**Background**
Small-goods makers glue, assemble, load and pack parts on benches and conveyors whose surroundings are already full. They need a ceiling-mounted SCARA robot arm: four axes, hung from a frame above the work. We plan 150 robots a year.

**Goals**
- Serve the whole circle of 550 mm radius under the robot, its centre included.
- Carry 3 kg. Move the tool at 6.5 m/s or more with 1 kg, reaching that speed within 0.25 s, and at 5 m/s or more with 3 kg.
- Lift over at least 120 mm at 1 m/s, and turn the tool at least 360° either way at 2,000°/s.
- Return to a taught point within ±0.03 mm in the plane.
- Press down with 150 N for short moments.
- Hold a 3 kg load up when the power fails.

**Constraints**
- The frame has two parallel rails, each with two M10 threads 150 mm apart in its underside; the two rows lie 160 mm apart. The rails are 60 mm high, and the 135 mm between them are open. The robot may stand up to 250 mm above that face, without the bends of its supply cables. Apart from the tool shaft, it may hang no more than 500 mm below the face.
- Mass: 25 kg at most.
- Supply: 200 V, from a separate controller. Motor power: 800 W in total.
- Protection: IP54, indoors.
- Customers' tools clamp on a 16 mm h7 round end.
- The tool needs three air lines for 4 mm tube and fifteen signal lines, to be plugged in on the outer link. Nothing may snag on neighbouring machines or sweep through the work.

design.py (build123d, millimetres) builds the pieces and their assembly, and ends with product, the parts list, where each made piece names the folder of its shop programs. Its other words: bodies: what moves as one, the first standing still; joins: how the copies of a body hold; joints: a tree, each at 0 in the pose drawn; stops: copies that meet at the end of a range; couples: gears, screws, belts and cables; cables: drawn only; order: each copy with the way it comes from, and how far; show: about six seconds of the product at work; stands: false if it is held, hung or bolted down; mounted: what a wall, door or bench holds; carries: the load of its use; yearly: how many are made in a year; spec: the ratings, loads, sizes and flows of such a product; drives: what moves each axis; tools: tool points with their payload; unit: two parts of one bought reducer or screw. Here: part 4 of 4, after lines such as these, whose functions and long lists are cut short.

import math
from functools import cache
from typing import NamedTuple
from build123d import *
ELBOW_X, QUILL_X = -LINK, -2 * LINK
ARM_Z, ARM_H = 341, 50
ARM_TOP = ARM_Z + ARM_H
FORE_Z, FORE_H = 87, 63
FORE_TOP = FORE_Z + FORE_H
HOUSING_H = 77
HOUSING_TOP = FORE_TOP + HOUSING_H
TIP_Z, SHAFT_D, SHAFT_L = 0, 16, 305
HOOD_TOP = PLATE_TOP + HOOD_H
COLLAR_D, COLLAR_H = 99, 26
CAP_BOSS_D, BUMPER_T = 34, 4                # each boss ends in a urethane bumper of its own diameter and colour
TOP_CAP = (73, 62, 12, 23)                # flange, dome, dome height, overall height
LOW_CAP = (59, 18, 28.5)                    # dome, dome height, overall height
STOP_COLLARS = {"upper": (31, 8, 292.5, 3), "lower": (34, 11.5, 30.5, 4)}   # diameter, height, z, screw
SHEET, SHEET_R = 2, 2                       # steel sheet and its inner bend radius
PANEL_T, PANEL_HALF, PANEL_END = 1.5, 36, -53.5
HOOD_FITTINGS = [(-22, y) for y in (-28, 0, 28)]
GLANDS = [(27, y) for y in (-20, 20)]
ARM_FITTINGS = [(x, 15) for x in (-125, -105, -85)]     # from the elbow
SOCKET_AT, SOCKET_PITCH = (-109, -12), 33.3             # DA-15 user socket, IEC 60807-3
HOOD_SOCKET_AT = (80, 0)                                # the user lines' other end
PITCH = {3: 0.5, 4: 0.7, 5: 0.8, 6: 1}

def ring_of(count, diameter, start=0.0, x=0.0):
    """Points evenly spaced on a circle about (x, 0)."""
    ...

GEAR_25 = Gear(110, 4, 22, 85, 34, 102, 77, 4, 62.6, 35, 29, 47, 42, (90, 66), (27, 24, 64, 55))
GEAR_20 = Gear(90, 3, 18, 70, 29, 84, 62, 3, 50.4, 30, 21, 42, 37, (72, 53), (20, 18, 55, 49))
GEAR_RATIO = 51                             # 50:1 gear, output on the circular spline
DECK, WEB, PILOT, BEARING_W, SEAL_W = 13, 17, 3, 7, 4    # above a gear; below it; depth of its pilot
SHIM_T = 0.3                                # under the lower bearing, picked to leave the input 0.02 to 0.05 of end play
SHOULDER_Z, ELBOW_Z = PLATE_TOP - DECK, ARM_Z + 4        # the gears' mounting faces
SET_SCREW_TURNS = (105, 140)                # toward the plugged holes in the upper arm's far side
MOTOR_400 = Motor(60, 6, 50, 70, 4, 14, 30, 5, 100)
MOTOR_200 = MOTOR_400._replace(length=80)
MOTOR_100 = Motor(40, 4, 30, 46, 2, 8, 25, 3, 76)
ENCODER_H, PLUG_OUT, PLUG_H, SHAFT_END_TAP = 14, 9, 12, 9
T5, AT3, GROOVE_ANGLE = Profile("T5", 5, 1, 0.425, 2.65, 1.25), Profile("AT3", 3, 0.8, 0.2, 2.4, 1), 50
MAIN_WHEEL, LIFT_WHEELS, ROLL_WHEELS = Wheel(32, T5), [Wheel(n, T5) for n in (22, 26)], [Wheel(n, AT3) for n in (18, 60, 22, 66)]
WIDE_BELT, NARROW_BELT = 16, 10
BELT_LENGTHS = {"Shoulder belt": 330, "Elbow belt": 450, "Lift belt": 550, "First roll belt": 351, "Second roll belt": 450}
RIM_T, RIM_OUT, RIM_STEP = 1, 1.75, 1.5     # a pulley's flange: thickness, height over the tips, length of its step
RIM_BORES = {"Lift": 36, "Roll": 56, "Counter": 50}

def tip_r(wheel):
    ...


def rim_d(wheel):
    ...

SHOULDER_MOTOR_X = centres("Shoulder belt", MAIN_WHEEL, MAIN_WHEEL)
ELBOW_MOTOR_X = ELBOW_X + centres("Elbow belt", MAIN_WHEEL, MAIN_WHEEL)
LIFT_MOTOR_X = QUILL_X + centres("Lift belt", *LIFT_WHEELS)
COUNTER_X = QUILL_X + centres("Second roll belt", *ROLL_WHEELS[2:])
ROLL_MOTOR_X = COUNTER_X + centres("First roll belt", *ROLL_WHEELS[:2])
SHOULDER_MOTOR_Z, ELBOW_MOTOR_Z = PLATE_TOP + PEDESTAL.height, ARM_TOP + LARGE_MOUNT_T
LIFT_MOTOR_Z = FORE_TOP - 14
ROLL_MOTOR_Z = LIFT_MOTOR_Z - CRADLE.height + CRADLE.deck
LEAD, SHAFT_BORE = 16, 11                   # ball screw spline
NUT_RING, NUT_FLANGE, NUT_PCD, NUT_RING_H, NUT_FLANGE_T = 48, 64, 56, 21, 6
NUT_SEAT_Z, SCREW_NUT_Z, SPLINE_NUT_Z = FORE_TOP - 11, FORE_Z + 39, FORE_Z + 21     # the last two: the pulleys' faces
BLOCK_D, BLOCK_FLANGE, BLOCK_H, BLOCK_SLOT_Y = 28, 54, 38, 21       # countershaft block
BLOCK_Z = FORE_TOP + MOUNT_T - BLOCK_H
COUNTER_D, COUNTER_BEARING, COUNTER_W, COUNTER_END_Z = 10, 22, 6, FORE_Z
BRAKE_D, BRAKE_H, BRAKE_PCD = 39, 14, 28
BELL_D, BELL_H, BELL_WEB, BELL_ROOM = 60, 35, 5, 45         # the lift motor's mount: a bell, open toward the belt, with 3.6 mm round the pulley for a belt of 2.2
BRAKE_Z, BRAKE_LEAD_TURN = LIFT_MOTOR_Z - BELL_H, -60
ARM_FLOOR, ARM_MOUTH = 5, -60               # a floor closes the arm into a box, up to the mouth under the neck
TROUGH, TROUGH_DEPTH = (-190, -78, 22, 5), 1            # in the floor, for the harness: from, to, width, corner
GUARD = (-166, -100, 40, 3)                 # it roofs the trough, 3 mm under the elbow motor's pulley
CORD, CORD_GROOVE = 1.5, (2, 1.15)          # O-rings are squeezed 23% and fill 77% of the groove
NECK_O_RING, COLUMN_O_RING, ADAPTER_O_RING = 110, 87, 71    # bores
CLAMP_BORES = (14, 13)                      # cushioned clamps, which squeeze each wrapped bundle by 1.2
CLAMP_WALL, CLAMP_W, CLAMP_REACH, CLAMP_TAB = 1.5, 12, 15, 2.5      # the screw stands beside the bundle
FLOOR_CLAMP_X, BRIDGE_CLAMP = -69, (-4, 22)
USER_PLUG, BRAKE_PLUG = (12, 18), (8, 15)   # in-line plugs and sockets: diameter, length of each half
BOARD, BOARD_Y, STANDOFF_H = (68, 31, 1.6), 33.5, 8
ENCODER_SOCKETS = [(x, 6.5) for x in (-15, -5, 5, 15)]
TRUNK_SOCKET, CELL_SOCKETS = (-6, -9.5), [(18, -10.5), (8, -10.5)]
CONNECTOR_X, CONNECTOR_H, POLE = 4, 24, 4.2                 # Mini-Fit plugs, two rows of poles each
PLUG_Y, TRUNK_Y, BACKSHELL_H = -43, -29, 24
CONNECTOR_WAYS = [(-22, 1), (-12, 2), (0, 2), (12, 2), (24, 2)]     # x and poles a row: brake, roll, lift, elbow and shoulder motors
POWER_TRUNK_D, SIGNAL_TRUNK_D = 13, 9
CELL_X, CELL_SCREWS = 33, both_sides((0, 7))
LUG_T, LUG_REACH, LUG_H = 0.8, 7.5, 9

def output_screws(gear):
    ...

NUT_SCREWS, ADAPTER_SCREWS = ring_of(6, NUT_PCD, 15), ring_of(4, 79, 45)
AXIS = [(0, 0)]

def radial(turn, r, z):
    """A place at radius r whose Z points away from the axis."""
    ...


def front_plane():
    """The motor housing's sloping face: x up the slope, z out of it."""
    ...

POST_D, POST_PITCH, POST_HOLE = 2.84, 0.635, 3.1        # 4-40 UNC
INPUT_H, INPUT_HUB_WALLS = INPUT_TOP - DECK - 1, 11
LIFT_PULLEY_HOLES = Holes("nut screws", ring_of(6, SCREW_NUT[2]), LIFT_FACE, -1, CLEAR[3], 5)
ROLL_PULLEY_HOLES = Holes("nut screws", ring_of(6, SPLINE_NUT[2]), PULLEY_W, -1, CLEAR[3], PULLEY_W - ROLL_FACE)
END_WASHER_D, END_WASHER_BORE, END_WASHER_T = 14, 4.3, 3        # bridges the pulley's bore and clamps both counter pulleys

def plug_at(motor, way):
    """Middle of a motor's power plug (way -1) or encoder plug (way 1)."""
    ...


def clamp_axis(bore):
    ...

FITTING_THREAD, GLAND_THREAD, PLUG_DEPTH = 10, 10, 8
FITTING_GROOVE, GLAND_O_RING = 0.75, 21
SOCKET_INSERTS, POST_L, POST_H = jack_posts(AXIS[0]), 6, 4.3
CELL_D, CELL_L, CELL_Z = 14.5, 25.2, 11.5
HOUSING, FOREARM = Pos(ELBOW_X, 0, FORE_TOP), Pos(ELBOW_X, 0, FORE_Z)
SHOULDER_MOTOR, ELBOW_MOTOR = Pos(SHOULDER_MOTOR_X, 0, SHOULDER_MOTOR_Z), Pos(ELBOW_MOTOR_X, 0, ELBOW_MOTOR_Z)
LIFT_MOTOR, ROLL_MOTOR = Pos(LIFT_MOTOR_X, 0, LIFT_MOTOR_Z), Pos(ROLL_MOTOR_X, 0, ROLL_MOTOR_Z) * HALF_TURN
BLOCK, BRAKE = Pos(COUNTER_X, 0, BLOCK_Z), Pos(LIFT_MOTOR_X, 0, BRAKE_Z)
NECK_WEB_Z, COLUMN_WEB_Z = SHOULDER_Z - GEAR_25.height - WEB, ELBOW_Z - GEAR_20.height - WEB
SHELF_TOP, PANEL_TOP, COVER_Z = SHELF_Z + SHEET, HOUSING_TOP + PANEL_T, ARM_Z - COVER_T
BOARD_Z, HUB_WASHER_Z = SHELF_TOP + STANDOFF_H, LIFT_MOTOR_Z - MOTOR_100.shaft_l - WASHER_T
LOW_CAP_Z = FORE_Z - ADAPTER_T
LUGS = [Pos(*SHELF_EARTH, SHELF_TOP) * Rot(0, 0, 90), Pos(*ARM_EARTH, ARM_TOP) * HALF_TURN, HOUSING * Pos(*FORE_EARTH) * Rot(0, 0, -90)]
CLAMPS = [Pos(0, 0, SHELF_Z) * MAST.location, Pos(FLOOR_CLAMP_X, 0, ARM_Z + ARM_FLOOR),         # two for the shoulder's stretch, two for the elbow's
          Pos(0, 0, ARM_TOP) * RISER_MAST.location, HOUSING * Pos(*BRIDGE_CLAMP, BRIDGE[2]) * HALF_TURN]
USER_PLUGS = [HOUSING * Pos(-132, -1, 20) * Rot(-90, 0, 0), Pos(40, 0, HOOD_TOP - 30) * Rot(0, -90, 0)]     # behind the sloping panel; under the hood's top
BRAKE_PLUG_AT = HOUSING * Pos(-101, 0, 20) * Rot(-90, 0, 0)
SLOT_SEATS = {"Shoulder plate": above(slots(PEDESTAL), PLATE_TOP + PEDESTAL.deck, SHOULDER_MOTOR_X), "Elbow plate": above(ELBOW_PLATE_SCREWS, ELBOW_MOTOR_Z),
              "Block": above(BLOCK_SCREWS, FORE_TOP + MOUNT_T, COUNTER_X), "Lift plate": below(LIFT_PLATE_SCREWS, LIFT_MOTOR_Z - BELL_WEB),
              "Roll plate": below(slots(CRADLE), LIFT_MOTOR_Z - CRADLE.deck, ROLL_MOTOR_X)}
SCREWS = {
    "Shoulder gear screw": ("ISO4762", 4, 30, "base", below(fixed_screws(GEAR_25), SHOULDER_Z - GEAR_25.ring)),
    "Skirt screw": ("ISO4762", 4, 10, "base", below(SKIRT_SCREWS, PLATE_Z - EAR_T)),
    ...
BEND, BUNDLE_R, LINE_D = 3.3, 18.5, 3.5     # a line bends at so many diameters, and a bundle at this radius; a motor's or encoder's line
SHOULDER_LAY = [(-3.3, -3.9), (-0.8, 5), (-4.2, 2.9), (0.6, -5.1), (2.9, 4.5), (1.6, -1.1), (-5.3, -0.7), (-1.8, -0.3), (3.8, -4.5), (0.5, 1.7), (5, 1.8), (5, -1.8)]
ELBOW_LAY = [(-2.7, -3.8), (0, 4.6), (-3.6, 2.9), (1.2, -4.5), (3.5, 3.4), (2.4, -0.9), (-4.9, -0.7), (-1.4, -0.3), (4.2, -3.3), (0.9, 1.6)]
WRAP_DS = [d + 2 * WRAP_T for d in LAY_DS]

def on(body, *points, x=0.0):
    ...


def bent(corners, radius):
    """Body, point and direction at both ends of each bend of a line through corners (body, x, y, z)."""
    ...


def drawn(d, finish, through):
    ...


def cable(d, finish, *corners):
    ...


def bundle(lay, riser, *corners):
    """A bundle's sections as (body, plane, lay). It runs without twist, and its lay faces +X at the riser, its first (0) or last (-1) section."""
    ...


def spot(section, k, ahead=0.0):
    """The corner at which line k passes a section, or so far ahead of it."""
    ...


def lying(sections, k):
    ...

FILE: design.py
def wrap(d, sections):
    """The spiral wrap round a bundle's lines."""
    return drawn(d, "white plastic", [(body, plane.origin, plane.z_dir) for body, plane, _ in sections])


def coil(half, start, step, count, top, bottom):
    """Corners of a slack coil about a joint's axis, which opens and closes as the joint turns; the first lies further out, to ease the way in."""
    reaches = [half * math.sqrt(2) * (1 if k else 1.35) for k in range(count)]
    return [(*tuple(Vector(r, 0).rotate(Axis.Z, start + step * k))[:2], top + (bottom - top) * k / (count - 1)) for k, r in enumerate(reaches)]


def in_clamp(k, ahead=0.0):
    """A point on the axis of clamp k, so far ahead of its middle."""
    return tuple((CLAMPS[k] * Pos(ahead, 0, clamp_axis(CLAMP_BORES[k // 2]))).position)


# Each joint's stretch runs from clamp to clamp, through its sleeve and a coil of three turns in a liner. The coil takes the joint's turn by opening and closing.
MAST_X, FLOOR_Z, RISER_X, BRIDGE_Z = in_clamp(0)[0], in_clamp(1)[2], in_clamp(2)[0], in_clamp(3)[2]
TROUGH_Z, SIDE_LANE = ARM_Z + ARM_FLOOR - TROUGH_DEPTH + WRAP_DS[0] / 2, 30
SHOULDER_RUN = bundle(
    SHOULDER_LAY, -1, *on("base", in_clamp(0, -CLAMP_W / 2 - 2), (MAST_X, 0, SHELF_TOP + 76), (0, 0, SHELF_TOP + 30)),
    *on("upper arm", (0, 0, NECK_WEB_Z - 6), *coil(24, -45, -90, 13, ARM_TOP + 22, FLOOR_Z + 2), (-22, -24, FLOOR_Z + 1), (-52, 0, FLOOR_Z), in_clamp(1, -CLAMP_W),
        (GUARD[1] + 2, 0, TROUGH_Z), (RISER_X, 0, TROUGH_Z), (RISER_X, 0, ARM_TOP)))
ELBOW_RUN = bundle(
    ELBOW_LAY, 0, *on("upper arm", in_clamp(2, -CLAMP_W / 2 - 1), (RISER_X, 0, ARM_TOP + 69), (ELBOW_X, 0, ARM_TOP + 35)),
    *on("forearm", (0, 0, COLUMN_WEB_Z - 6), *coil(22, -45, 90, 14, HOUSING_TOP + 32, BRIDGE_Z), (-17, BRIDGE_CLAMP[1], BRIDGE_Z),
        (-35, SIDE_LANE, BRIDGE_Z), (-44, SIDE_LANE, BRIDGE_Z), x=ELBOW_X))
SOCKET_TOP, CONNECTOR_TOP = BOARD_Z + BOARD[2] + 6, SHELF_TOP + CONNECTOR_H


def line(k, d, finish, start, sections, *end):
    """Line k of the harness: from its first corners in the hood down the shoulder, through these sections of the elbow's run, and on by its last corners."""
    run = SHOULDER_RUN + sections
    return drawn(d, finish, bent([*on("base", *start), over_mast(k), spot(run[0], k)], BEND * d)[:-1] + rest_of(k, d, run, end))


def over_mast(k):
    return spot(SHOULDER_RUN[0], k, -14 - k)


def rising(k, start):
    return start, (*start[:2], over_mast(k)[3])


def rest_of(k, d, sections, end):
    return lying(sections, k) + bent([spot(sections[-1], k), *end], BEND * d)[1:]


def to_hump(k, d, finish, start, height, *end):
    """A line that leaves the riser at this height, under the clamp."""
    return line(k, d, finish, start, [], *on("upper arm", (*spot(SHOULDER_RUN[-1], k)[1:3], height), *end))


def to_elbow_motor(way):
    """Its lines climb beside the riser's clamp."""
    end = at_plug(ELBOW_MOTOR, MOTOR_200, way, 13)
    return ARM_TOP + 5, (*end[0][:2], ARM_TOP + 23), *end


def in_forearm(k, *points):
    """A line's last corners, measured from the elbow axis and the forearm's top."""
    return [spot(ELBOW_RUN[-1], k, 8), *on("forearm", *[(x, y, FORE_TOP + z) for x, y, z in points], x=ELBOW_X)]


def to_forearm(k, d, finish, start, *end):
    return line(k, d, finish, start, ELBOW_RUN, *in_forearm(k, *end))


def tail(place, size, way, ahead):
    """The last two corners of a line that goes into an in-line plug (way 1) or socket (way -1)."""
    return [tuple((place * Pos(0, 0, way * (size[1] + gap))).position) for gap in (ahead, 0)]


def forearm_lead(d, finish, *points):
    return cable(d, finish, *on("forearm", *[(x, y, FORE_TOP + z) for x, y, z in points], x=ELBOW_X))


def from_board(k):
    return ENCODER_SOCKETS[k][0], ENCODER_SOCKETS[k][1] + BOARD_Y, SOCKET_TOP


def from_connector(k):
    return CONNECTOR_WAYS[k][0], PLUG_Y, CONNECTOR_TOP


def from_fitting(k):
    return [(*HOOD_FITTINGS[k], HOOD_TOP - down) for down in (FITTING_THREAD - 2, 19)]


def at_plug(place, motor, way, ahead):
    """The last two corners of a lead that goes into a plug's face."""
    return [tuple((place * Pos(plug_at(motor, way) - Vector(PLUG_OUT / 2 + gap, 0, 0))).position) for gap in (ahead, 0)]


def to_shoulder_motor(way, d, start, finish):
    end = at_plug(SHOULDER_MOTOR, MOTOR_400, way, 16)
    return cable(d, finish, *on("base", start, (*start[:2], end[0][2] - 25), *end))


def to_lift_motor(way, ahead):
    """Its sockets lie under the hatch."""
    end = at_plug(HOUSING.inverse() * LIFT_MOTOR, MOTOR_100, way, ahead)
    return (end[0][0], SIDE_LANE, end[0][2]), *end


def to_roll_motor(way, front, side):
    """Its leads go round the lift motor, so that it can be lowered out of the forearm and plugged there."""
    x, y, z = (HOUSING.inverse() * ROLL_MOTOR * Pos(plug_at(MOTOR_100, way))).position
    return (front, SIDE_LANE, z + 20), (front, side, z + 20), (x, side, z + 20), (x, y, z + 20), (x, y, z + PLUG_H / 2)


def brake_lead():
    """From its socket, down between the wrist motors and in by the bell's notch."""
    lead = [tuple((HOUSING.inverse() * BRAKE * radial(BRAKE_LEAD_TURN, r, BRAKE_H / 2 + 2)).position) for r in (BELL_D / 2 + 10, BRAKE_D / 2)]
    between = LIFT_MOTOR_X - ELBOW_X + 33
    return (*tail(HOUSING.inverse() * BRAKE_PLUG_AT, BRAKE_PLUG, -1, 9)[::-1],
            (between, -24, 26), (between, -12, 12), (between, -12, -24), (between, -30, -32), *lead)


def user_lead():
    """From its socket to the panel; the pair comes out through the hatch with it."""
    end, bend = tail(HOUSING.inverse() * USER_PLUGS[0], USER_PLUG, -1, 13.5)[::-1]
    return end, bend, (*bend[:2], 50), (*SOCKET_AT, 50), (*SOCKET_AT, HOUSING_H - 9)


def to_fitting(k):
    x, y = ARM_FITTINGS[k]
    return (x + 18, SIDE_LANE, BRIDGE_Z - FORE_TOP + 2), (x, y, BRIDGE_Z - FORE_TOP + 2), (x, y, HOUSING_H + PANEL_T - FITTING_THREAD + 2)


def at_lug(k, up=0.0):
    return tuple((LUGS[k] * Pos(LUG_REACH, 0, LUG_H + up)).position)


def forearm_earth(k, d):
    """From the upper arm's lug it joins the bundle under the riser's clamp, which grips it with the rest."""
    joins = spot(ELBOW_RUN[0], k, -8)
    x, y, z = at_lug(2, 11)
    end = [*in_forearm(k, (-108, SIDE_LANE, 32)), *on("forearm", (x - 19, y, z), (x, y, z), at_lug(2))]
    start = bent([*on("upper arm", at_lug(1), (*at_lug(1)[:2], joins[3])), joins, spot(ELBOW_RUN[0], k)], 3.1 * d)
    return drawn(d, EARTH, start[:-1] + rest_of(k, d, ELBOW_RUN, end))


POWER, SIGNAL, EARTH, AIR = "orange rubber", "green rubber", "yellow rubber", "blue plastic"
# Supply, all from the separate controller (200 to 220 V AC, 1.5 kW), which holds the fuses, the four drives and the stop circuit.
# Its two-channel stop is of category 1: the drives brake at peak torque (the shoulder within 50 degrees), then lose their power,
# relays short the motors' windings, and the brake's 24 V drops. Its safe limits, not stops, end shoulder and elbow at 225 degrees.
#   200 V three-phase: power trunk (screened, 19 x 0.75 mm2) -> its plug of 18 poles and its screen clamp -> Power connector (4.2 mm pitch, 9 A a pole)
#       -> shoulder motor (2.8 A, peak 8.4; 4 x 0.75 mm2), elbow motor (1.6 A, peak 4.8), lift and roll motors (1.1 A, peak 3.3; 4 x 0.34 mm2 each)
#   24 V, 0.3 A: power trunk -> Power connector -> Brake line plug -> lift brake, 2 cores
#   5 V, 0.6 A on two pairs, and one data pair a motor: signal trunk -> Encoder board -> the four absolute encoders, 3 pairs each;
#       every screen has its pin, and is earthed through the board's standoffs
#   3.6 V, 0.2 mA: Lithium cell -> Encoder board (diode and 220 ohms) -> the encoders' turn counters
#   user lines, 30 V and 1 A: the hood's User socket -> a User line plug at each end of the harness -> the forearm's User socket,
#       15 x 0.08 mm2 and a screen; they share no plug or cable with the motors
#   earth, 1.5 mm2: Power connector -> the lugs of base, upper arm and forearm; hood and panels lie on masked, bare faces
#   air: three 4 mm tubes from hood to forearm, plugged as delivered
# Each line is a lay of fine-stranded FEP cores in a thin ETFE jacket, with a plug at each end; an in-line pair is tied to the lines beside it.
# The lines are threaded one by one, the largest plugs first and the tubes last: beside the lines before it no plug needs more than
# 17 mm in the elbow's 18 mm way, or 21 in the shoulder's 23. A PTFE spiral wrap is then wound on. They are greased where they move, and dry in the clamps.
# The harness goes up and down inside the elbow belt, so that belt lifts off over its arch; for the shoulder belt it is unplugged in the hood.
CABLES = [
    cable(POWER_TRUNK_D, "black rubber", *on("base", *[(*GLANDS[0], HOOD_TOP + up) for up in (20, -28)],
                                             *[(CONNECTOR_X, TRUNK_Y, CONNECTOR_TOP + BACKSHELL_H + up) for up in (16, 0)])),
    cable(SIGNAL_TRUNK_D, "black rubber", *on("base", *[(*GLANDS[1], HOOD_TOP + up) for up in (20, -30)],
                                              *[(TRUNK_SOCKET[0], TRUNK_SOCKET[1] + BOARD_Y, SOCKET_TOP + up) for up in (60, 0)])),
    to_shoulder_motor(-1, 4, from_connector(4), POWER),
    to_shoulder_motor(1, LINE_D, from_board(3), SIGNAL),
    wrap(WRAP_DS[0], SHOULDER_RUN), wrap(WRAP_DS[1], ELBOW_RUN),
    to_hump(11, LINE_D, POWER, rising(11, from_connector(3)), *to_elbow_motor(-1)),
    to_hump(10, LINE_D, SIGNAL, rising(10, from_board(2)), *to_elbow_motor(1)),
    to_forearm(5, LINE_D, POWER, rising(5, from_connector(2)), *to_lift_motor(-1, 24)),
    to_forearm(4, LINE_D, SIGNAL, rising(4, from_board(1)), *to_lift_motor(1, 16)),
    to_forearm(7, LINE_D, POWER, rising(7, from_connector(1)), *to_roll_motor(-1, -118, -33)),
    to_forearm(6, LINE_D, SIGNAL, rising(6, from_board(0)), *to_roll_motor(1, -123, -36.5)),
    to_forearm(9, 2.4, "black rubber", rising(9, from_connector(0)), *tail(HOUSING.inverse() * BRAKE_PLUG_AT, BRAKE_PLUG, 1, 15)),
    forearm_lead(2.4, "black rubber", *brake_lead()),
    cable(4, "grey rubber", *on("base", *[(*HOOD_SOCKET_AT, z) for z in (HOOD_TOP - SHEET - 9, USER_PLUGS[1].position.Z)], tail(USER_PLUGS[1], USER_PLUG, -1, 0)[1])),
    to_forearm(0, 4, "grey rubber", tail(USER_PLUGS[1], USER_PLUG, 1, 10)[::-1], *tail(HOUSING.inverse() * USER_PLUGS[0], USER_PLUG, 1, 15)),
    forearm_lead(4, "grey rubber", *user_lead()),
    *[to_forearm(k, 4, AIR, from_fitting(n), *to_fitting(n)) for n, k in enumerate((1, 2, 3))],
    cable(2, "red rubber", *on("base", *[(CELL_X, CELL_L / 2 + 1.3, z) for z in (SHELF_TOP + CELL_Z + 2.6, SOCKET_TOP + 12)],
                               *[(CELL_SOCKETS[0][0], CELL_SOCKETS[0][1] + BOARD_Y, SOCKET_TOP + up) for up in (12, 0)])),
    cable(2.5, EARTH, *on("base", (CONNECTOR_X - 19.5, TRUNK_Y, at_lug(0, 11)[2]), (CONNECTOR_X - 24, TRUNK_Y, at_lug(0, 11)[2]), at_lug(0, 11), at_lug(0))),
    to_hump(8, 2.5, EARTH, rising(8, at_lug(0)), at_lug(1, 11)[2], at_lug(1, 11), at_lug(1)),
    forearm_earth(8, 2.5),
]


# ---------------------------------------------------------------- product
def copies(name, first=1, last=None):
    """Names of a piece's copies: all of a screw's, or first to last."""
    return [f"{name}-{k}" for k in range(first, (last or (len(SCREWS[name][4]) if name in SCREWS else first)) + 1)]


def named(*names):
    return [copy for name in names for copy in ([name] if name[-1].isdigit() else copies(name))]


def body(name, *names):
    return named(*names, *[s for s, row in SCREWS.items() if row[3] == name])


def made(name, material, finish, **more):
    return {name: {"folder": name.lower().replace(" ", "_"), "material": material, "finish": finish, **more}}


def bought(what, finish, material, parts, **more):
    """The parts of one bought unit, with their grams."""
    return {name: {"bought": what, "finish": finish, "material": material, "grams": grams, **more} for name, grams in parts.items()}


def tapped(points, d, z0, z1, pitch=None, male=False):
    return [{"male": male, "d": d, "pitch": pitch or PITCH[d], "from": [x, y, z0], "to": [x, y, z1]} for x, y in points]


def o_rings(bores):
    return {f"{name} O-ring": {"bought": f"ORING {bore}x{CORD}", "material": "rubber NBR"} for name, bore in bores.items()}


def belts(profile, width, grams):
    """Belts of polyurethane with steel cords, with their grams."""
    return {name: {"bought": f"timing belt {width} {profile.name}-{BELT_LENGTHS[name]}", "finish": "black rubber", "material": "TPU", "grams": g} for name, g in grams.items()}


def flange_piece(name, wheel, bore, grams):
    return bought(f"pulley flange {rim_d(wheel):g} x {bore} x {RIM_T}", "zinc steel", "steel DC01", {f"{name} pulley flange": grams})


def clamp_piece(name, bore):
    return bought(f"cushioned clamp DIN 3016, {bore} x {CLAMP_W}, with captive M4 nut", "zinc steel", "steel DC01", {name: 8}, threads=tapped([(0, CLAMP_REACH)], 4, 0, 2 * CLAMP_TAB))


def gear_pieces(joint, gear, size, grams, bearing):
    unit = f"hollow strain wave reducer, size {size}, 50:1, with cross-roller bearing"
    return {**bought(unit, "steel", "alloy steel 42CrMo4", dict(zip((f"{joint} flexspline", f"{joint} cross-roller bearing", f"{joint} wave generator"), grams))),
            **bought(unit, "steel", "alloy steel 42CrMo4", {f"{joint} circular spline": grams[3]}, threads=tapped(output_screws(gear), gear.screw, -gear.height, 10 - gear.height)),
            **bought(f"ball bearing {bearing}-2RS", "steel", "bearing steel 100Cr6", {f"{joint} bearing outer ring": 18, f"{joint} bearing inner ring": 10}),
            **bought(f"rotary shaft seal {gear.shaft} x {gear.seal} x {SEAL_W}", "black rubber", "rubber NBR", {f"{joint} lip seal": 2}),
            **bought(f"shim washer {gear.bearing - 4} x {gear.bearing} x {SHIM_T}", "steel", "spring steel", {f"{joint} shim": 0.6}),
            **flange_piece(joint, MAIN_WHEEL, gear.shaft + INPUT_HUB_WALLS, 5),
            **o_rings({f"{joint} flange": gear.o_rings[0], f"{joint} output": gear.o_rings[1]})}


def motor_pieces(joint, watts, grams, end_thread=()):
    unit = f"AC servo motor 200 V {watts} W with absolute encoder"
    looks = (("motor case", "black paint", "aluminium 6063-T6"), ("stator", "copper", "copper"), ("rotor", "steel", "steel C45"), ("encoder", "dark red plastic", "PBT-GF30"))
    return {f"{joint} {part}": {"bought": unit, "finish": finish, "material": material, "grams": g, **({"threads": end_thread} if end_thread and part == "rotor" else {})}
            for (part, finish, material), g in zip(looks, grams)}


def pulley_piece(name, wheel, belt, shaft, grams, set_screw=0):
    thread = [{"male": False, "d": set_screw, "pitch": PITCH[set_screw], "from": [-shaft / 2, 0, belt / 2], "to": [-tip_r(wheel), 0, belt / 2]}] if set_screw else []
    return bought(f"flanged timing pulley {wheel.belt.name} zero-gap, {wheel.teeth} teeth, {belt} wide, keyed bore {shaft}", "aluminium", "aluminium 6061-T6",
                  {name: grams}, threads=thread)


WHITE, GREY, ORANGE = "#dcdcde paint", "#a3acb8 paint", "#f07d0a paint"
BAR, CAST, SPLINE = "aluminium 6061-T6", "aluminium A356", f"ball screw spline {SHAFT_D} x {LEAD}, hollow, with two rotary nuts"
USER_SOCKET = "D-sub socket DA-15 IP67 with gasket and dust cap"
GASKETS = ["Base gasket", "Panel seal", "Hump gasket", "Cover gasket", "Hatch gasket", "Window gasket", "Pan gasket", "Upper cap gasket", "Lower cap gasket"]
UP, DOWN = [0, 0, 1], [0, 0, -1]
LIFT_RANGE = [FORE_TOP + TOP_CAP[3] - STOP_COLLARS["upper"][2], LOW_CAP_Z - LOW_CAP[2] - STOP_COLLARS["lower"][2] - STOP_COLLARS["lower"][1]]


def put(way, travel, *names):
    return {"put": [copy for name in names for copy in (name if isinstance(name, list) else [name] if name[0] == "@" else named(name))], "from": way, "travel": travel}


def first(*names):
    return {"put": named(*names)}


def each(way, travel, *names):
    return [put(way, travel, name) for name in names]


def round_corner(names, *path):
    return {"put": names, "path": list(path)}


def from_the_sides(names):
    """Screws or washers of both sides in turn, which go up where the robot is in the way below."""
    return [round_corner(names[k::2], [0, 0, -25], [0, way * 60, 0]) for k, way in enumerate((1, -1))]


def group(name, way, travel, *steps):
    return [{"group": name, "steps": list(steps)}, put(way, travel, f"@{name}")]


def wound(belt):
    # an endless belt bends, and is looped over its pulleys slack; the motor's or the block's slots then tighten it
    return {"put": [f"{belt}-1"], "in_place": "wound"}


def slot_washers(name):
    seats = [key for key, places in SLOT_SEATS.items() for _ in places]
    return [f"Slot washer-{k + 1}" for k, key in enumerate(seats) if key == name]


def slot_steps(name, way, travel):
    return [put(way, travel, slot_washers(name)), put(way, travel, f"{name} screw")]


def rings(name, k):
    return [f"{name} bearing outer ring-{k}", f"{name} bearing inner ring-{k}"]


def flanged(name, way, travel):
    """A made pulley with its flange."""
    return group(f"{name.lower()} pulley", way, travel, first(f"{name} pulley"), put(DOWN, 15, f"{name} pulley flange"))


def gear_steps(joint):
    """The seal is pressed to its ledge, and both bearings on the wave generator by their inner rings; then the gear slides into its seats from below."""
    return [put(DOWN, 30, f"{joint} lip seal-1"),
            *group(f"{joint} gear", DOWN, 90, first(*[f"{joint} {part}" for part in ("flexspline", "cross-roller bearing", "circular spline", "wave generator")]),
                   put(UP, 50, f"{joint} flange O-ring", rings(joint, 1)), put(DOWN, 25, f"{joint} output O-ring", rings(joint, 2))),
            put(DOWN, 50, f"{joint} gear screw"), *flanged(joint, UP, 70),
            *[put(outward(turn), 50, copy) for turn, copy in zip(SET_SCREW_TURNS, copies(f"{joint} hub screw"))]]


def outward(turn):
    return [math.cos(math.radians(turn)), math.sin(math.radians(turn)), 0]


def output_steps(joint):
    return [*each(UP, 30, f"{joint} lip seal-2", f"{joint} shim"), put(DOWN, 170, f"{joint} sleeve"), put(DOWN, 90, f"{joint} sleeve screw")]


def motor_steps(joint, k, plate, screws_name, pulley, set_screw, side):
    """A motor on its mount, with its pulley."""
    return [first(*[f"{joint} {part}-{k}" for part in ("motor case", "stator", "rotor", "encoder")]), put(DOWN, 70, plate), put(UP, 110, screws_name),
            put(DOWN, 40, pulley), put([side, 0, 0], 30, set_screw)]


def fitting_steps(name, k):
    return [put(UP, 20, copies("Fitting O-ring", k, k + 2)), put(UP, 20, copies(name, 1, 3)),
            put(DOWN, 15, copies("Fitting nut", k, k + 2)), put(UP, 15, copies("Air plug", k, k + 2))]


def socket_steps(k):
    return [put(DOWN, 20, f"User socket-{k}", f"Socket gasket-{k}"), put(UP, 20, copies("Jack post", 2 * k - 1, 2 * k))]


def side_steps(panel, k, way, *more):
    """A side panel with its nuts and its seal."""
    return group(f"side {k}", [0, way, 0], 40, first(panel), put(UP, 10, copies("Clinch nut", 6 * k - 5, 6 * k - 3)),
                 put(DOWN, 10, copies("Clinch nut", 6 * k - 2, 6 * k)), put([0, way, 0], 10, f"Panel seal-{k}"), *more)


def hinge(name, parent, x, z, moves=None, **more):
    return {"name": name, "type": "hinge", "on": parent, "moves": moves or name, "at": [x, 0, z], "axis": UP, **more}


def belt_couple(follows, drive, pulleys, belt):
    return {"follows": follows, "drive": drive, "between": named(*pulleys), "belt": f"{belt}-1"}


product = {
    "name": "Ceiling-mounted SCARA robot, 550 mm reach",
    "yearly": 150,
    "pieces": {
        **made("Mounting plate", BAR, WHITE), **made("Hood", "steel DC01", GREY), **made("Hood foot", "steel DC01", GREY), **made("Side panel", "steel DC01", GREY),
        **made("Service panel", "steel DC01", GREY), **made("Motor pedestal", BAR, "aluminium"), **made("Motor cradle", BAR, "aluminium"),
        **made("Shoulder skirt", "PA12", WHITE), **made("Shelf", "steel DC01", "zinc steel"), **made("Encoder board", "FR4", "green plastic"),
        **made("Spacer", "free-cutting steel 11SMnPb30", "zinc steel"), **made("Cable guide", "steel DC01", "zinc steel"),
        **made("Large motor plate", "mild steel S235", "zinc steel"), **made("Lift motor mount", BAR, "aluminium"),
        **made("Shoulder pulley", BAR, "aluminium"), **made("Elbow pulley", BAR, "aluminium"),
        **made("Shoulder sleeve", BAR, "dark grey paint"), **made("Elbow sleeve", BAR, "dark grey paint"),
        **made("Neck", BAR, WHITE), **made("Upper arm", CAST, WHITE), **made("Hump", "ABS V0", WHITE),
        **made("Riser bracket", "steel DC01", "zinc steel"), **made("Harness guard", "PA12", "black plastic"), **made("Wear pad", "PET", "white plastic"),
        **made("Shoulder liner", "PA12", "white plastic"), **made("Elbow liner", "PA12", "white plastic"),
        **made("Arm cover", "aluminium 5052-H32", "#8c8c90 paint"), **made("Elbow collar", BAR, WHITE),
        **made("Column", BAR, WHITE), **made("Motor housing", CAST, WHITE), **made("Front panel", "aluminium 5052-H32", "#f0f1f3 paint"),
        **made("Cable bridge", "steel DC01", "zinc steel"), **made("Forearm", CAST, WHITE), **made("Pan", "PA12", WHITE),
        **made("Spline adapter", BAR, "aluminium"), **made("Upper cap", "PA12", ORANGE), **made("Lower cap", "PA12", ORANGE),
        **made("Lift pulley", BAR, "aluminium"), **made("Roll pulley", BAR, "aluminium"), **made("Counter pulley", BAR, "aluminium"),
        **made("Countershaft", "steel C45", "steel"), **made("Bearing block", BAR, "aluminium"), **made("Brake plate", BAR, "aluminium"),
        **made("Upper stop", "steel C45", "blackened steel"), **made("Lower stop", "steel C45", "blackened steel"), **made("Wiper", "felt", "grey felt"),
        **{name: made(name, "foam", "black foam")[name] for name in GASKETS},

        **gear_pieces("Shoulder", GEAR_25, 25, (150, 500, 290, 500), 6807), **gear_pieces("Elbow", GEAR_20, 20, (85, 290, 210, 305), 6806),
        **motor_pieces("Shoulder", 400, (380, 560, 290, 70)), **motor_pieces("Elbow", 200, (310, 330, 200, 60)),
        **motor_pieces("Wrist", 100, (140, 210, 110, 40), tapped(AXIS, 3, -MOTOR_100.shaft_l, SHAFT_END_TAP - MOTOR_100.shaft_l)),
        **bought("spring-applied brake 24 V 7 W, 0.32 N m", "zinc steel", "steel C45", {"Brake body": 100}, threads=tapped(ring_of(3, BRAKE_PCD), 3, 0, 7.5)),
        **bought("spring-applied brake 24 V 7 W, 0.32 N m", "dark grey plastic", "bakelite", {"Brake disc": 10}),
        **bought(SPLINE, "steel", "bearing steel 100Cr6", {"Shaft": 240, "Spline nut bearing": 190}),
        **bought(SPLINE, "steel", "bearing steel 100Cr6", {"Screw nut bearing": 210}, threads=tapped(NUT_SCREWS, 3, 0, NUT_FLANGE_T)),
        **bought(SPLINE, "steel", "bearing steel 100Cr6", {"Screw nut": 160}, threads=tapped(LIFT_PULLEY_HOLES.at, 3, 0, 7.5)),
        **bought(SPLINE, "steel", "bearing steel 100Cr6", {"Spline nut": 230}, threads=tapped(ROLL_PULLEY_HOLES.at, 3, 0, 7.5)),
        **pulley_piece("Main motor pulley", MAIN_WHEEL, WIDE_BELT, MOTOR_400.shaft, 90, 4), **pulley_piece("Lift motor pulley", LIFT_WHEELS[0], NARROW_BELT, MOTOR_100.shaft, 30, 3),
        **pulley_piece("Roll motor pulley", ROLL_WHEELS[0], NARROW_BELT, MOTOR_100.shaft, 7, 3), **pulley_piece("Small counter pulley", ROLL_WHEELS[2], NARROW_BELT, COUNTER_D, 10),
        **flange_piece("Lift", LIFT_WHEELS[1], RIM_BORES["Lift"], 4), **flange_piece("Roll", ROLL_WHEELS[3], RIM_BORES["Roll"], 8),
        **flange_piece("Counter", ROLL_WHEELS[1], RIM_BORES["Counter"], 7),
        **belts(T5, WIDE_BELT, {"Shoulder belt": 12, "Elbow belt": 16}), **belts(T5, NARROW_BELT, {"Lift belt": 12}),
        **belts(AT3, NARROW_BELT, {"First roll belt": 8, "Second roll belt": 10}),
        **o_rings({"Neck": NECK_O_RING, "Column": COLUMN_O_RING, "Adapter": ADAPTER_O_RING, "Gland": GLAND_O_RING}),
        "Fitting O-ring": {"bought": "ORING 8x1", "material": "rubber NBR"},
        **bought("O-ring 176 x 1.5, laid in its groove", "black rubber", "rubber NBR", {"Housing O-ring": 1.2}),
        "Counter bearing outer ring": {"bought": "BEARING 6900"}, "Counter bearing inner ring": {"bought": "BEARING 6900"},
        "Dowel": {"bought": "ISO2338 4x12"}, "Standoff": {"bought": "STANDOFF M3x10"},
        "Clinch nut": {"bought": "CLINCH M3"}, "Earth nut": {"bought": "CLINCH M4"}, "Jack nut": {"bought": "CLINCH M4"},
        "Slot washer": {"bought": "ISO7089 M4", "finish": "zinc steel"},
        **bought("bonded seal M3, 7.5 x 1", "zinc steel", "steel DC01", {"Sealing washer": 0.2}),
        **bought("bonded seal M3, 7.5 x 1", "black rubber", "rubber NBR", {"Washer lip": 0.02}),
        **bought("bonded seal M4, 8.5 x 1", "zinc steel", "steel DC01", {"Knob washer": 0.2}),
        **bought("bonded seal M4, 8.5 x 1", "black rubber", "rubber NBR", {"Knob washer lip": 0.02}),
        **bought("toothed ring terminal M4, upright barrel for 2 x 1.5 mm2", "nickel", "copper", {"Earth lug": 1}),
        **bought("parallel key DIN 6885 A 3 x 3 x 22", "steel", "steel C45", {"Key": 1.5}),
        **bought(f"shaft end washer {END_WASHER_BORE} x {END_WASHER_D} x {END_WASHER_T}", "zinc steel", "steel C45", {"End washer": 3.3}),
        **bought("wide washer 3.2 x 12 x 1", "zinc steel", "mild steel S235", {"Hub washer": 0.8}),
        **bought("circlip DIN 471 16 x 1", "blackened steel", "spring steel", {"Circlip": 0.7}, flexible=True),
        **bought(f"urethane washer {SHAFT_D + 2} x {CAP_BOSS_D} x {BUMPER_T}, 70 Shore A", ORANGE.replace("paint", "plastic"), "TPU", {"Bumper": 3}),
        **clamp_piece("Cable clamp", CLAMP_BORES[0]), **clamp_piece("Small cable clamp", CLAMP_BORES[1]),
        **bought("slim in-line connector pair, 16 poles, keyed, locking, 30 V 1 A", "black plastic", "PBT-GF30", {"User line plug": 4, "User line socket": 4}),
        **bought("slim in-line connector pair, 2 poles, keyed, locking, 30 V 3 A", "black plastic", "PBT-GF30", {"Brake line plug": 1, "Brake line socket": 1}),
        **bought("mushroom knob 21, M4", "black plastic", "PA6-GF30", {"Panel knob": 5}, threads=tapped(AXIS, 4, 0, 8)),
        **bought("grommet 28 x 23", "black rubber", "rubber EPDM", {"Shoulder grommet": 3}), **bought("grommet 28 x 18", "black rubber", "rubber EPDM", {"Elbow grommet": 4}),
        **bought("cable gland M20x1.5 IP68, for 6 to 12 mm", "#d8d5d0 plastic", "PA6", {"Cable gland": 14}, threads=tapped(AXIS, 20, 0, -GLAND_THREAD, 1.5, True)),
        **bought("cable gland M20x1.5 IP68, for 10 to 14 mm", "#d8d5d0 plastic", "PA6", {"Power gland": 14}, threads=tapped(AXIS, 20, 0, -GLAND_THREAD, 1.5, True)),
        **bought("lock nut M20x1.5", "#d8d5d0 plastic", "PA6", {"Gland nut": 2}, threads=tapped(AXIS, 20, 0, -6, 1.5)),
        **bought("bulkhead push-in union, long, for 4 mm tube", "nickel", "brass C360", {"Hood air fitting": 10}, threads=tapped(AXIS, 8, 0, -FITTING_THREAD, 0.75, True)),
        **bought("bulkhead push-in union for 4 mm tube", "nickel", "brass C360", {"Arm air fitting": 8}, threads=tapped(AXIS, 8, 0, -FITTING_THREAD, 0.75, True)),
        **bought("bulkhead nut M8x0.75", "nickel", "brass C360", {"Fitting nut": 1}, threads=tapped(AXIS, 8, 0, -3, 0.75)),
        **bought("blanking plug 4 mm", "#b4b4b6 plastic", "acetal (POM)", {"Air plug": 0.3}),
        **bought(USER_SOCKET, "#3c4654 plastic", "PBT-GF30", {"User socket": 10}, threads=tapped(SOCKET_INSERTS, POST_D, 0, -POST_L, POST_PITCH)),
        **bought("sealed female screwlock 4-40 UNC", "nickel", "brass C360", {"Jack post": 0.7}, threads=tapped(AXIS, POST_D, 0, -POST_L, POST_PITCH, True)),

        **bought(USER_SOCKET, "black foam", "foam", {"Socket gasket": 0.1}),
        **bought("distribution block with six keyed Mini-Fit plugs, 600 V 9 A", "green plastic", "PA6-GF30 V0", {"Power connector": 50}),
        **bought("cell holder 1/2 AA with lead and plug", "black plastic", "PP", {"Cell holder": 4}),
        **bought("primary cell ER14250 3.6 V", "#5a3c96 plastic", "stainless steel 304", {"Lithium cell": 9}),
        **{name: {"bought": f"{standard} M{d}x{length}", "finish": "zinc steel"} for name, (standard, d, length, _, _) in SCREWS.items()},
    },
    "bodies": {
        "base": ["Mounting plate-1"],
        "shoulder rotor": body("shoulder rotor", "Shoulder rotor", "Main motor pulley-1"),
        "shoulder input": body("shoulder input", "Shoulder wave generator", "Shoulder pulley", "Shoulder pulley flange", *copies("Shoulder bearing inner ring", 1, 2)),
        "upper arm": body("upper arm", "Upper arm", "Neck", "Dowel-1", "Shoulder circular spline", "Shoulder output O-ring", "Shoulder bearing outer ring-2", "Shoulder sleeve",
                          "Shoulder lip seal-2", "Shoulder shim", "Cable guide", "Elbow grommet", "Cable clamp-2", "Small cable clamp-1", "Hump", "Hump gasket", "Arm cover", "Cover gasket",
                          "Elbow collar", "Neck O-ring", "Riser bracket", "Jack nut", "Harness guard", "Shoulder liner", "Wear pad", "Earth lug-2", *slot_washers("Elbow plate"),
                          "Elbow flexspline", "Elbow cross-roller bearing", "Elbow bearing outer ring-1", "Elbow lip seal-1", "Elbow flange O-ring", "Elbow belt",
                          "Elbow motor case", "Elbow stator", "Elbow encoder", "Large motor plate"),
        "elbow rotor": body("elbow rotor", "Elbow rotor", "Main motor pulley-2"),
        "elbow input": body("elbow input", "Elbow wave generator", "Elbow pulley", "Elbow pulley flange", *copies("Elbow bearing inner ring", 1, 2)),
        "forearm": body("forearm", "Forearm", "Column", "Motor housing", *copies("Dowel", 2, 4), "Elbow circular spline", "Elbow output O-ring", "Elbow bearing outer ring-2",
                        "Elbow lip seal-2", "Elbow shim", "Elbow sleeve", "Front panel", "User socket-1", "Socket gasket-1", *copies("Jack post", 1, 2),
                        *copies("Arm air fitting", 1, 3), *copies("Fitting nut", 4, 6), *copies("Air plug", 4, 6),
                        "Elbow liner", "User line plug-1", "User line socket-1", "Brake line plug", "Brake line socket",
                        *slot_washers("Block"), *slot_washers("Lift plate"), *slot_washers("Roll plate"),
                        "Cable bridge", "Small cable clamp-2", "Earth lug-3", "Pan", "Spline adapter", "Upper cap", "Lower cap", "Screw nut bearing", "Spline nut bearing",
                        "Column O-ring", "Housing O-ring", "Adapter O-ring", *copies("Fitting O-ring", 4, 6), *copies("Wiper", 1, 2), *copies("Bumper", 1, 2),
                        "Pan gasket", "Hatch gasket", "Window gasket", "Upper cap gasket", "Lower cap gasket",
                        *[c for n in ("Wrist motor case", "Wrist stator", "Wrist encoder", "Counter bearing outer ring") for c in copies(n, 1, 2)],
                        "Lift motor mount", "Motor cradle", "Brake body", "Brake plate", "Bearing block", "Lift belt", "First roll belt", "Second roll belt"),
        "lift rotor": body("lift rotor", "Wrist rotor-1", "Lift motor pulley", "Brake disc", "Hub washer"),
        "screw nut": body("screw nut", "Screw nut", "Lift pulley", "Lift pulley flange"),
        "roll rotor": body("roll rotor", "Wrist rotor-2", "Roll motor pulley"),
        "countershaft": body("countershaft", "Countershaft", "Key", "End washer", "Counter pulley", "Counter pulley flange", "Small counter pulley",
                             *copies("Counter bearing inner ring", 1, 2)),
        "spline nut": body("spline nut", "Spline nut", "Roll pulley", "Roll pulley flange"),
        "shaft": body("shaft", "Shaft", "Upper stop", "Circlip", "Lower stop"),
    },
    "joins": [[*named(a, b), how] for a, b, how in [
        ("Shoulder lip seal-1", "Mounting plate", "press"), ("Shoulder lip seal-2", "Neck", "press"),
        ("Elbow lip seal-1", "Upper arm", "press"), ("Elbow lip seal-2", "Column", "press"),
        *[(f"{name} pulley flange", f"{name} pulley", "stake") for name in ("Shoulder", "Elbow", *RIM_BORES)],
        *[(f"{joint} bearing inner ring-{k}", f"{joint} wave generator", "press") for joint in ("Shoulder", "Elbow") for k in (1, 2)],
        *[(ring, "Countershaft", "press") for ring in copies("Counter bearing inner ring", 1, 2)],
        # outer rings slide into their seats with retaining compound, which keeps them from creeping; shoulders take the thrust
        ("Shoulder bearing outer ring-1", "Mounting plate", "glue"), ("Shoulder bearing outer ring-2", "Neck", "glue"),
        ("Elbow bearing outer ring-1", "Upper arm", "glue"), ("Elbow bearing outer ring-2", "Column", "glue"),
        *[(ring, "Bearing block", "glue") for ring in copies("Counter bearing outer ring", 1, 2)],
        ("Dowel-1", "Upper arm", "press"), ("Dowel-2", "Motor housing", "press"), ("Dowel-3", "Forearm", "press"), ("Dowel-4", "Forearm", "press"),
        *[(nut, "Shelf", "press") for nut in [*copies("Standoff", 1, 4), *copies("Clinch nut", 13, 16), "Earth nut"]],
        *[(nut, "Service panel" if k < 6 else "Side panel", "press") for k, nut in enumerate(copies("Clinch nut", 1, 12))],
        # a plug is pushed into its fitting's collet, and pulled out with the release ring
        *zip(copies("Air plug", 1, 6), copies("Hood air fitting", 1, 3) + copies("Arm air fitting", 1, 3), ["press"] * 6),
        ("Jack nut", "Riser bracket", "press"), ("Wear pad", "Arm cover", "glue"),
        ("Shoulder grommet", "Shelf", "snap"), ("Elbow grommet", "Cable guide", "snap"), ("Circlip", "Shaft", "snap"), ("Base gasket", "Mounting plate", "glue"),
        ("Lithium cell", "Cell holder", "snap"), ("Hood foot", "Hood", "weld"), ("Panel seal-1", "Service panel", "glue"), ("Panel seal-2", "Side panel", "glue"),
        ("Wiper-1", "Upper cap", "glue"), ("Wiper-2", "Lower cap", "glue"), ("Bumper-1", "Upper cap", "glue"), ("Bumper-2", "Lower cap", "glue"),
        ("Upper stop", "Shaft", "clamp"), ("Lower stop", "Shaft", "clamp")]],
    "joints": [
        hinge("shoulder", "base", 0, SHOULDER_Z - 13, "upper arm", range=[-225, 225]),
        hinge("elbow", "upper arm", ELBOW_X, ELBOW_Z - 10, "forearm", range=[-225, 225]),
        hinge("roll", "forearm", QUILL_X, FORE_Z, "spline nut", range=[-720, 720]),
        {"name": "lift", "type": "slide", "on": "spline nut", "moves": "shaft", "at": [QUILL_X, 0, FORE_Z], "axis": UP, "range": LIFT_RANGE},
        hinge("shoulder input", "base", 0, SHOULDER_Z), hinge("shoulder rotor", "base", SHOULDER_MOTOR_X, SHOULDER_MOTOR_Z),
        hinge("elbow input", "upper arm", ELBOW_X, ELBOW_Z), hinge("elbow rotor", "upper arm", ELBOW_MOTOR_X, ELBOW_MOTOR_Z),
        hinge("screw nut", "forearm", QUILL_X, NUT_SEAT_Z), hinge("lift rotor", "forearm", LIFT_MOTOR_X, LIFT_MOTOR_Z),
        hinge("countershaft", "forearm", COUNTER_X, BLOCK_Z + BLOCK_H / 2), hinge("roll rotor", "forearm", ROLL_MOTOR_X, ROLL_MOTOR_Z),
    ],
    "stops": [{"joint": "lift", "at": LIFT_RANGE[0], "between": named("Upper stop", "Bumper-1")},
              {"joint": "lift", "at": LIFT_RANGE[1], "between": named("Lower stop", "Bumper-2")}],
    "couples": [
        {"follows": "shoulder input", "drive": "shoulder", "ratio": GEAR_RATIO, "between": named("Shoulder wave generator", "Shoulder circular spline"), "unit": True},
        belt_couple("shoulder rotor", "shoulder input", ("Main motor pulley-1", "Shoulder pulley"), "Shoulder belt"),
        {"follows": "elbow input", "drive": "elbow", "ratio": GEAR_RATIO, "between": named("Elbow wave generator", "Elbow circular spline"), "unit": True},
        belt_couple("elbow rotor", "elbow input", ("Main motor pulley-2", "Elbow pulley"), "Elbow belt"),
        # the screw nut also turns with the roll, one to one, or the shaft would climb 16 mm a turn
        {"follows": "screw nut", "drive": "lift", "ratio": -360 / LEAD, "between": named("Screw nut", "Shaft"), "unit": True},
        belt_couple("lift rotor", "screw nut", ("Lift motor pulley", "Lift pulley"), "Lift belt"),
        belt_couple("countershaft", "roll", ("Small counter pulley", "Roll pulley"), "Second roll belt"),
        belt_couple("roll rotor", "countershaft", ("Roll motor pulley", "Counter pulley"), "First roll belt"),
    ],
    # Motors of 1.27, 0.64 and 0.32 N m, peak three times that; gears 70%, belts 95% a stage, screw 90%.
    # The controller holds the shoulder's peak to what its gear bears, and the roll's to 152 N in its second belt, whose ten teeth bear 240 N at full speed.
    # The speeds hold for the rated 1 kg; with 3 kg the controller allows three quarters of them, for the tilt on the gears' bearings.
    "drives": [
        {"joint": "shoulder", "by": named("Shoulder stator", "Shoulder rotor"), "rated": 43, "peak": 127, "speed": 515},
        {"joint": "elbow", "by": named("Elbow stator", "Elbow rotor"), "rated": 21.7, "peak": 65, "speed": 515},
        {"joint": "lift", "by": ["Wrist stator-1", "Wrist rotor-1"], "rated": 125, "peak": 375, "speed": 1100, "brake": True, "with": "roll"},
        {"joint": "roll", "by": ["Wrist stator-2", "Wrist rotor-2"], "rated": 2.85, "peak": 4.8, "speed": 2600},
    ],
    "tools": [{"on": "Shaft-1", "at": [QUILL_X, 0, TIP_Z], "payload_kg": 3}],
    "cables": CABLES,
    "order": [
        first("Mounting plate"), *gear_steps("Shoulder"), *each(DOWN, 60, "Shoulder skirt", "Skirt screw"),
        *group("neck", DOWN, 110, first("Neck"), *output_steps("Shoulder")), put(DOWN, 90, "Shoulder output screw"),
        *group("shoulder motor", UP, 60, *motor_steps("Shoulder", 1, "Motor pedestal", "Shoulder motor screw", "Main motor pulley-1", "Shoulder pulley screw", -1),
               wound("Shoulder belt")),
        *slot_steps("Shoulder plate", UP, 110), put(UP, 40, copies("Spacer", 1, 4)),
        {"group": "shelf", "steps": [
            first("Shelf"), put(DOWN, 15, copies("Standoff", 1, 4), copies("Clinch nut", 13, 16), "Earth nut", "Shoulder grommet"),
            *each(UP, 30, "Encoder board", "Board screw", "Power connector", "Connector screw", "Cell holder", "Holder screw", "Lithium cell", "Earth lug-1", "Base earth screw")]},
        round_corner(["@shelf"], [0, 0, 20], [-120, 0, 0]), put(UP, 110, "Shelf screw"),
        *group("upper arm", DOWN, 60, first("Upper arm"), put(UP, 40, "Dowel-1", "Neck O-ring", "Shoulder liner"),
               *gear_steps("Elbow"), *[put(outward(turn), 15, copy) for turn, copy in zip(SET_SCREW_TURNS, copies("Key hole screw"))]),
        put(DOWN, 70, "Neck screw"), put(DOWN, 50, "Elbow collar"),        # it rests on the column until the arm's cover lifts it
        *group("column", DOWN, 110, first("Column"), *output_steps("Elbow"),
               *group("motor housing", DOWN, 70, first("Motor housing"), put(UP, 30, "Dowel-2", "Column O-ring", "Elbow liner")), put(UP, 100, "Column screw")),
        put(DOWN, 190, "Elbow output screw"),
        # the lines are laid in the arm's open top and threaded up to the hood, wrapped, and coiled in the open mouth; only then are their clamps shut
        put(UP, 40, "Cable clamp-1"), put([-1, 0, 0], 20, "Mast clamp screw"), round_corner(["Cable clamp-2"], [40, 0, 0], [0, 0, -40]), put(DOWN, 20, "Floor clamp screw"),
        round_corner(["Harness guard-1"], [-20, 0, 0], [0, 0, 60]), put(UP, 60, "Guard screw"),
        # the belt hangs on the motor's pulley, and goes down over the rising lines and the gear's pulley, which has no upper flange
        *group("elbow motor", UP, 50, *motor_steps("Elbow", 1, "Large motor plate", "Elbow motor screw", "Main motor pulley-2", "Elbow pulley screw", -1), wound("Elbow belt")),
        *slot_steps("Elbow plate", UP, 90), *group("riser", UP, 20, first("Riser bracket"), put([1, 0, 0], 10, "Jack nut")),
        put(UP, 50, "Riser screw", "Cable guide", "Earth lug-2"), put(UP, 20, "Guide screw", "Elbow grommet", "Arm earth screw"),
        # the belt's tension is set by its note, on the strands that lie open between bracket and motor; the lines are then threaded down the elbow, and wrapped
        put([-1, 0, 0], 60, "Jack screw"), put(UP, 30, "Small cable clamp-1"), put([-1, 0, 0], 20, "Riser clamp screw"),
        *group("forearm", DOWN, 90, first("Forearm"), put(UP, 20, copies("Dowel", 3, 4), "Earth lug-3", "Housing O-ring"), put(UP, 20, "Forearm earth screw"),
               put(DOWN, 20, "Adapter O-ring"),
               # the spline's maker fits both pulleys between the nuts; the unit goes in and comes out whole, through its two belts, which lie loose in the nose
               # and are off their other pulleys
               *group("spline unit", DOWN, 240, first("Shaft"), put(UP, 260, "Spline nut bearing", "Spline nut"), put(DOWN, 110, "Spline adapter"),
                      put(UP, 30, "Spline nut screw"), *flanged("Roll", UP, 220), put(UP, 30, "Roll pulley screw"),
                      *group("screw nut", UP, 210, first("Screw nut bearing", "Screw nut"), *flanged("Lift", DOWN, 20), put(DOWN, 20, "Lift pulley screw"))),
               put(DOWN, 30, "Adapter screw"), put(UP, 30, "Screw nut screw"),
               *group("countershaft", UP, 80, first("Countershaft"), put(UP, 20, rings("Counter", 1)), put(DOWN, 90, "Bearing block"), put(DOWN, 50, rings("Counter", 2)),
                      put([1, 0, 0], 10, "Key")),
               *slot_steps("Block", UP, 30), put(DOWN, 50, "Small counter pulley"), wound("Second roll belt"),
               # the lift motor goes in without its brake, at the inner end of its slots; the belt's loop is drawn into the open bell and up over the flange
               *group("lift motor", DOWN, 150, *motor_steps("Wrist", 1, "Lift motor mount", "Lift motor screw", "Lift motor pulley", "Lift motor pulley screw", -1)),
               *slot_steps("Lift plate", DOWN, 70), wound("Lift belt"),
               *group("brake", DOWN, 60, first("Brake body", "Brake disc"), *each(DOWN, 20, "Brake plate", "Brake screw")),
               *each(DOWN, 50, "Brake plate screw", "Hub washer", "Brake hub screw"),
               *group("roll motor", DOWN, 120, *motor_steps("Wrist", 2, "Motor cradle", "Roll motor screw", "Roll motor pulley", "Roll motor pulley screw", 1)),
               *slot_steps("Roll plate", DOWN, 70), wound("First roll belt"), *flanged("Counter", DOWN, 50), *each(DOWN, 50, "End washer", "Countershaft screw"),
               # the harness hangs out of the housing; it is clamped on the bridge, plugged on the open forearm, and coiled into its liner as this is raised
               *group("bridge", UP, 60, first("Cable bridge"), put(UP, 30, "Small cable clamp-2"), put(DOWN, 50, "Bridge clamp screw")), put(UP, 80, "Bridge screw"),
               put(UP, 80, "Brake line plug", "Brake line socket")),
        put(DOWN, 90, "Housing screw"), put(UP, 10, "Base gasket"),
        *group("hood", UP, 200, first("Hood"), put(DOWN, 20, "Hood foot"), *fitting_steps("Hood air fitting", 1), *socket_steps(2),
               put(UP, 20, copies("Gland O-ring", 1, 2)), put(UP, 20, "Power gland", "Cable gland"), put(DOWN, 20, copies("Gland nut", 1, 2))),
        put(UP, 30, "Hood screw"), put([0, 1, 0], 80, "User line plug-2", "User line socket-2"),
        # the covers that follow come off singly, the caps after their collars
        put(UP, 10, "Hatch gasket"), put(list(front_plane().z_dir), 40, "Window gasket", "User line plug-1", "User line socket-1"),
        *group("panel", UP, 30, first("Front panel"), *fitting_steps("Arm air fitting", 4), *socket_steps(1)),
        put(UP, 30, "Panel top screw"), put(list(front_plane().z_dir), 20, "Panel front screw"), *each(DOWN, 30, "Pan gasket", "Pan", "Pan screw"),
        *group("lower cap", DOWN, 100, first("Lower cap"), put(UP, 40, "Lower cap gasket"), *each(DOWN, 20, "Wiper-2", "Bumper-2")),
        *each(DOWN, 100, "Lower cap screw", "Lower stop"), put([0, -1, 0], 25, "Lower stop screw"), put(UP, 160, "Upper cap gasket"),
        *group("upper cap", UP, 160, first("Upper cap"), *each(UP, 20, "Wiper-1", "Bumper-1")),
        *each(UP, 160, "Upper cap screw", "Upper stop"), put(UP, 20, "Circlip"), put([1, 0, 0], 25, "Upper stop screw"),
        put(DOWN, 10, "Cover gasket"), {"group": "arm cover", "steps": [first("Arm cover"), put(UP, 10, "Wear pad")]},
        round_corner(["@arm cover"], [0, 0, -COLLAR_H - 5], [COLLAR_D, 0, 0]), *from_the_sides(copies("Arm cover screw")),
        *each(UP, 100, "Hump gasket", "Hump", "Hump screw"),
        *side_steps("Side panel", 2, -1), *side_steps("Service panel", 1, 1, put([0, 1, 0], 20, "Panel knob"),
                                                      put([0, -1, 0], 10, "Knob washer", "Knob washer lip"), put([0, -1, 0], 25, "Knob screw")),
        put(UP, 10, copies("Sealing washer", 1, 6), copies("Washer lip", 1, 6)), put(UP, 20, "Side top screw"),
        *from_the_sides(copies("Sealing washer", 7, 12) + copies("Washer lip", 7, 12)), *from_the_sides(copies("Side foot screw")),
    ],
    "show": [
        {"move": {"shoulder": 35, "elbow": 55, "roll": -90}, "seconds": 1},
        {"move": {"lift": -110}, "seconds": 0.5}, {"move": {"lift": 0}, "seconds": 0.5},
        {"move": {"shoulder": -10, "elbow": 180, "roll": 180}, "seconds": 1.2},
        {"move": {"shoulder": 125, "elbow": 70, "roll": 400}, "seconds": 1.2},
        {"move": {"lift": -110}, "seconds": 0.5}, {"move": {"lift": 0}, "seconds": 0.5},
        {"move": {"shoulder": 0, "elbow": 0, "roll": 0}, "seconds": 1.4},
    ],
    "stands": False,
    "mounted": ["Mounting plate-1"],
    "carries": [{"on": ["Shaft-1"], "newtons": 30}],
    "spec": {"grams": 20000, "ip": 54, "volts": 200, "watts": 800, "loads": [{"on": "Shaft-1", "newtons": 150, "way": UP, "at": [QUILL_X, 0, TIP_Z]}]},
}
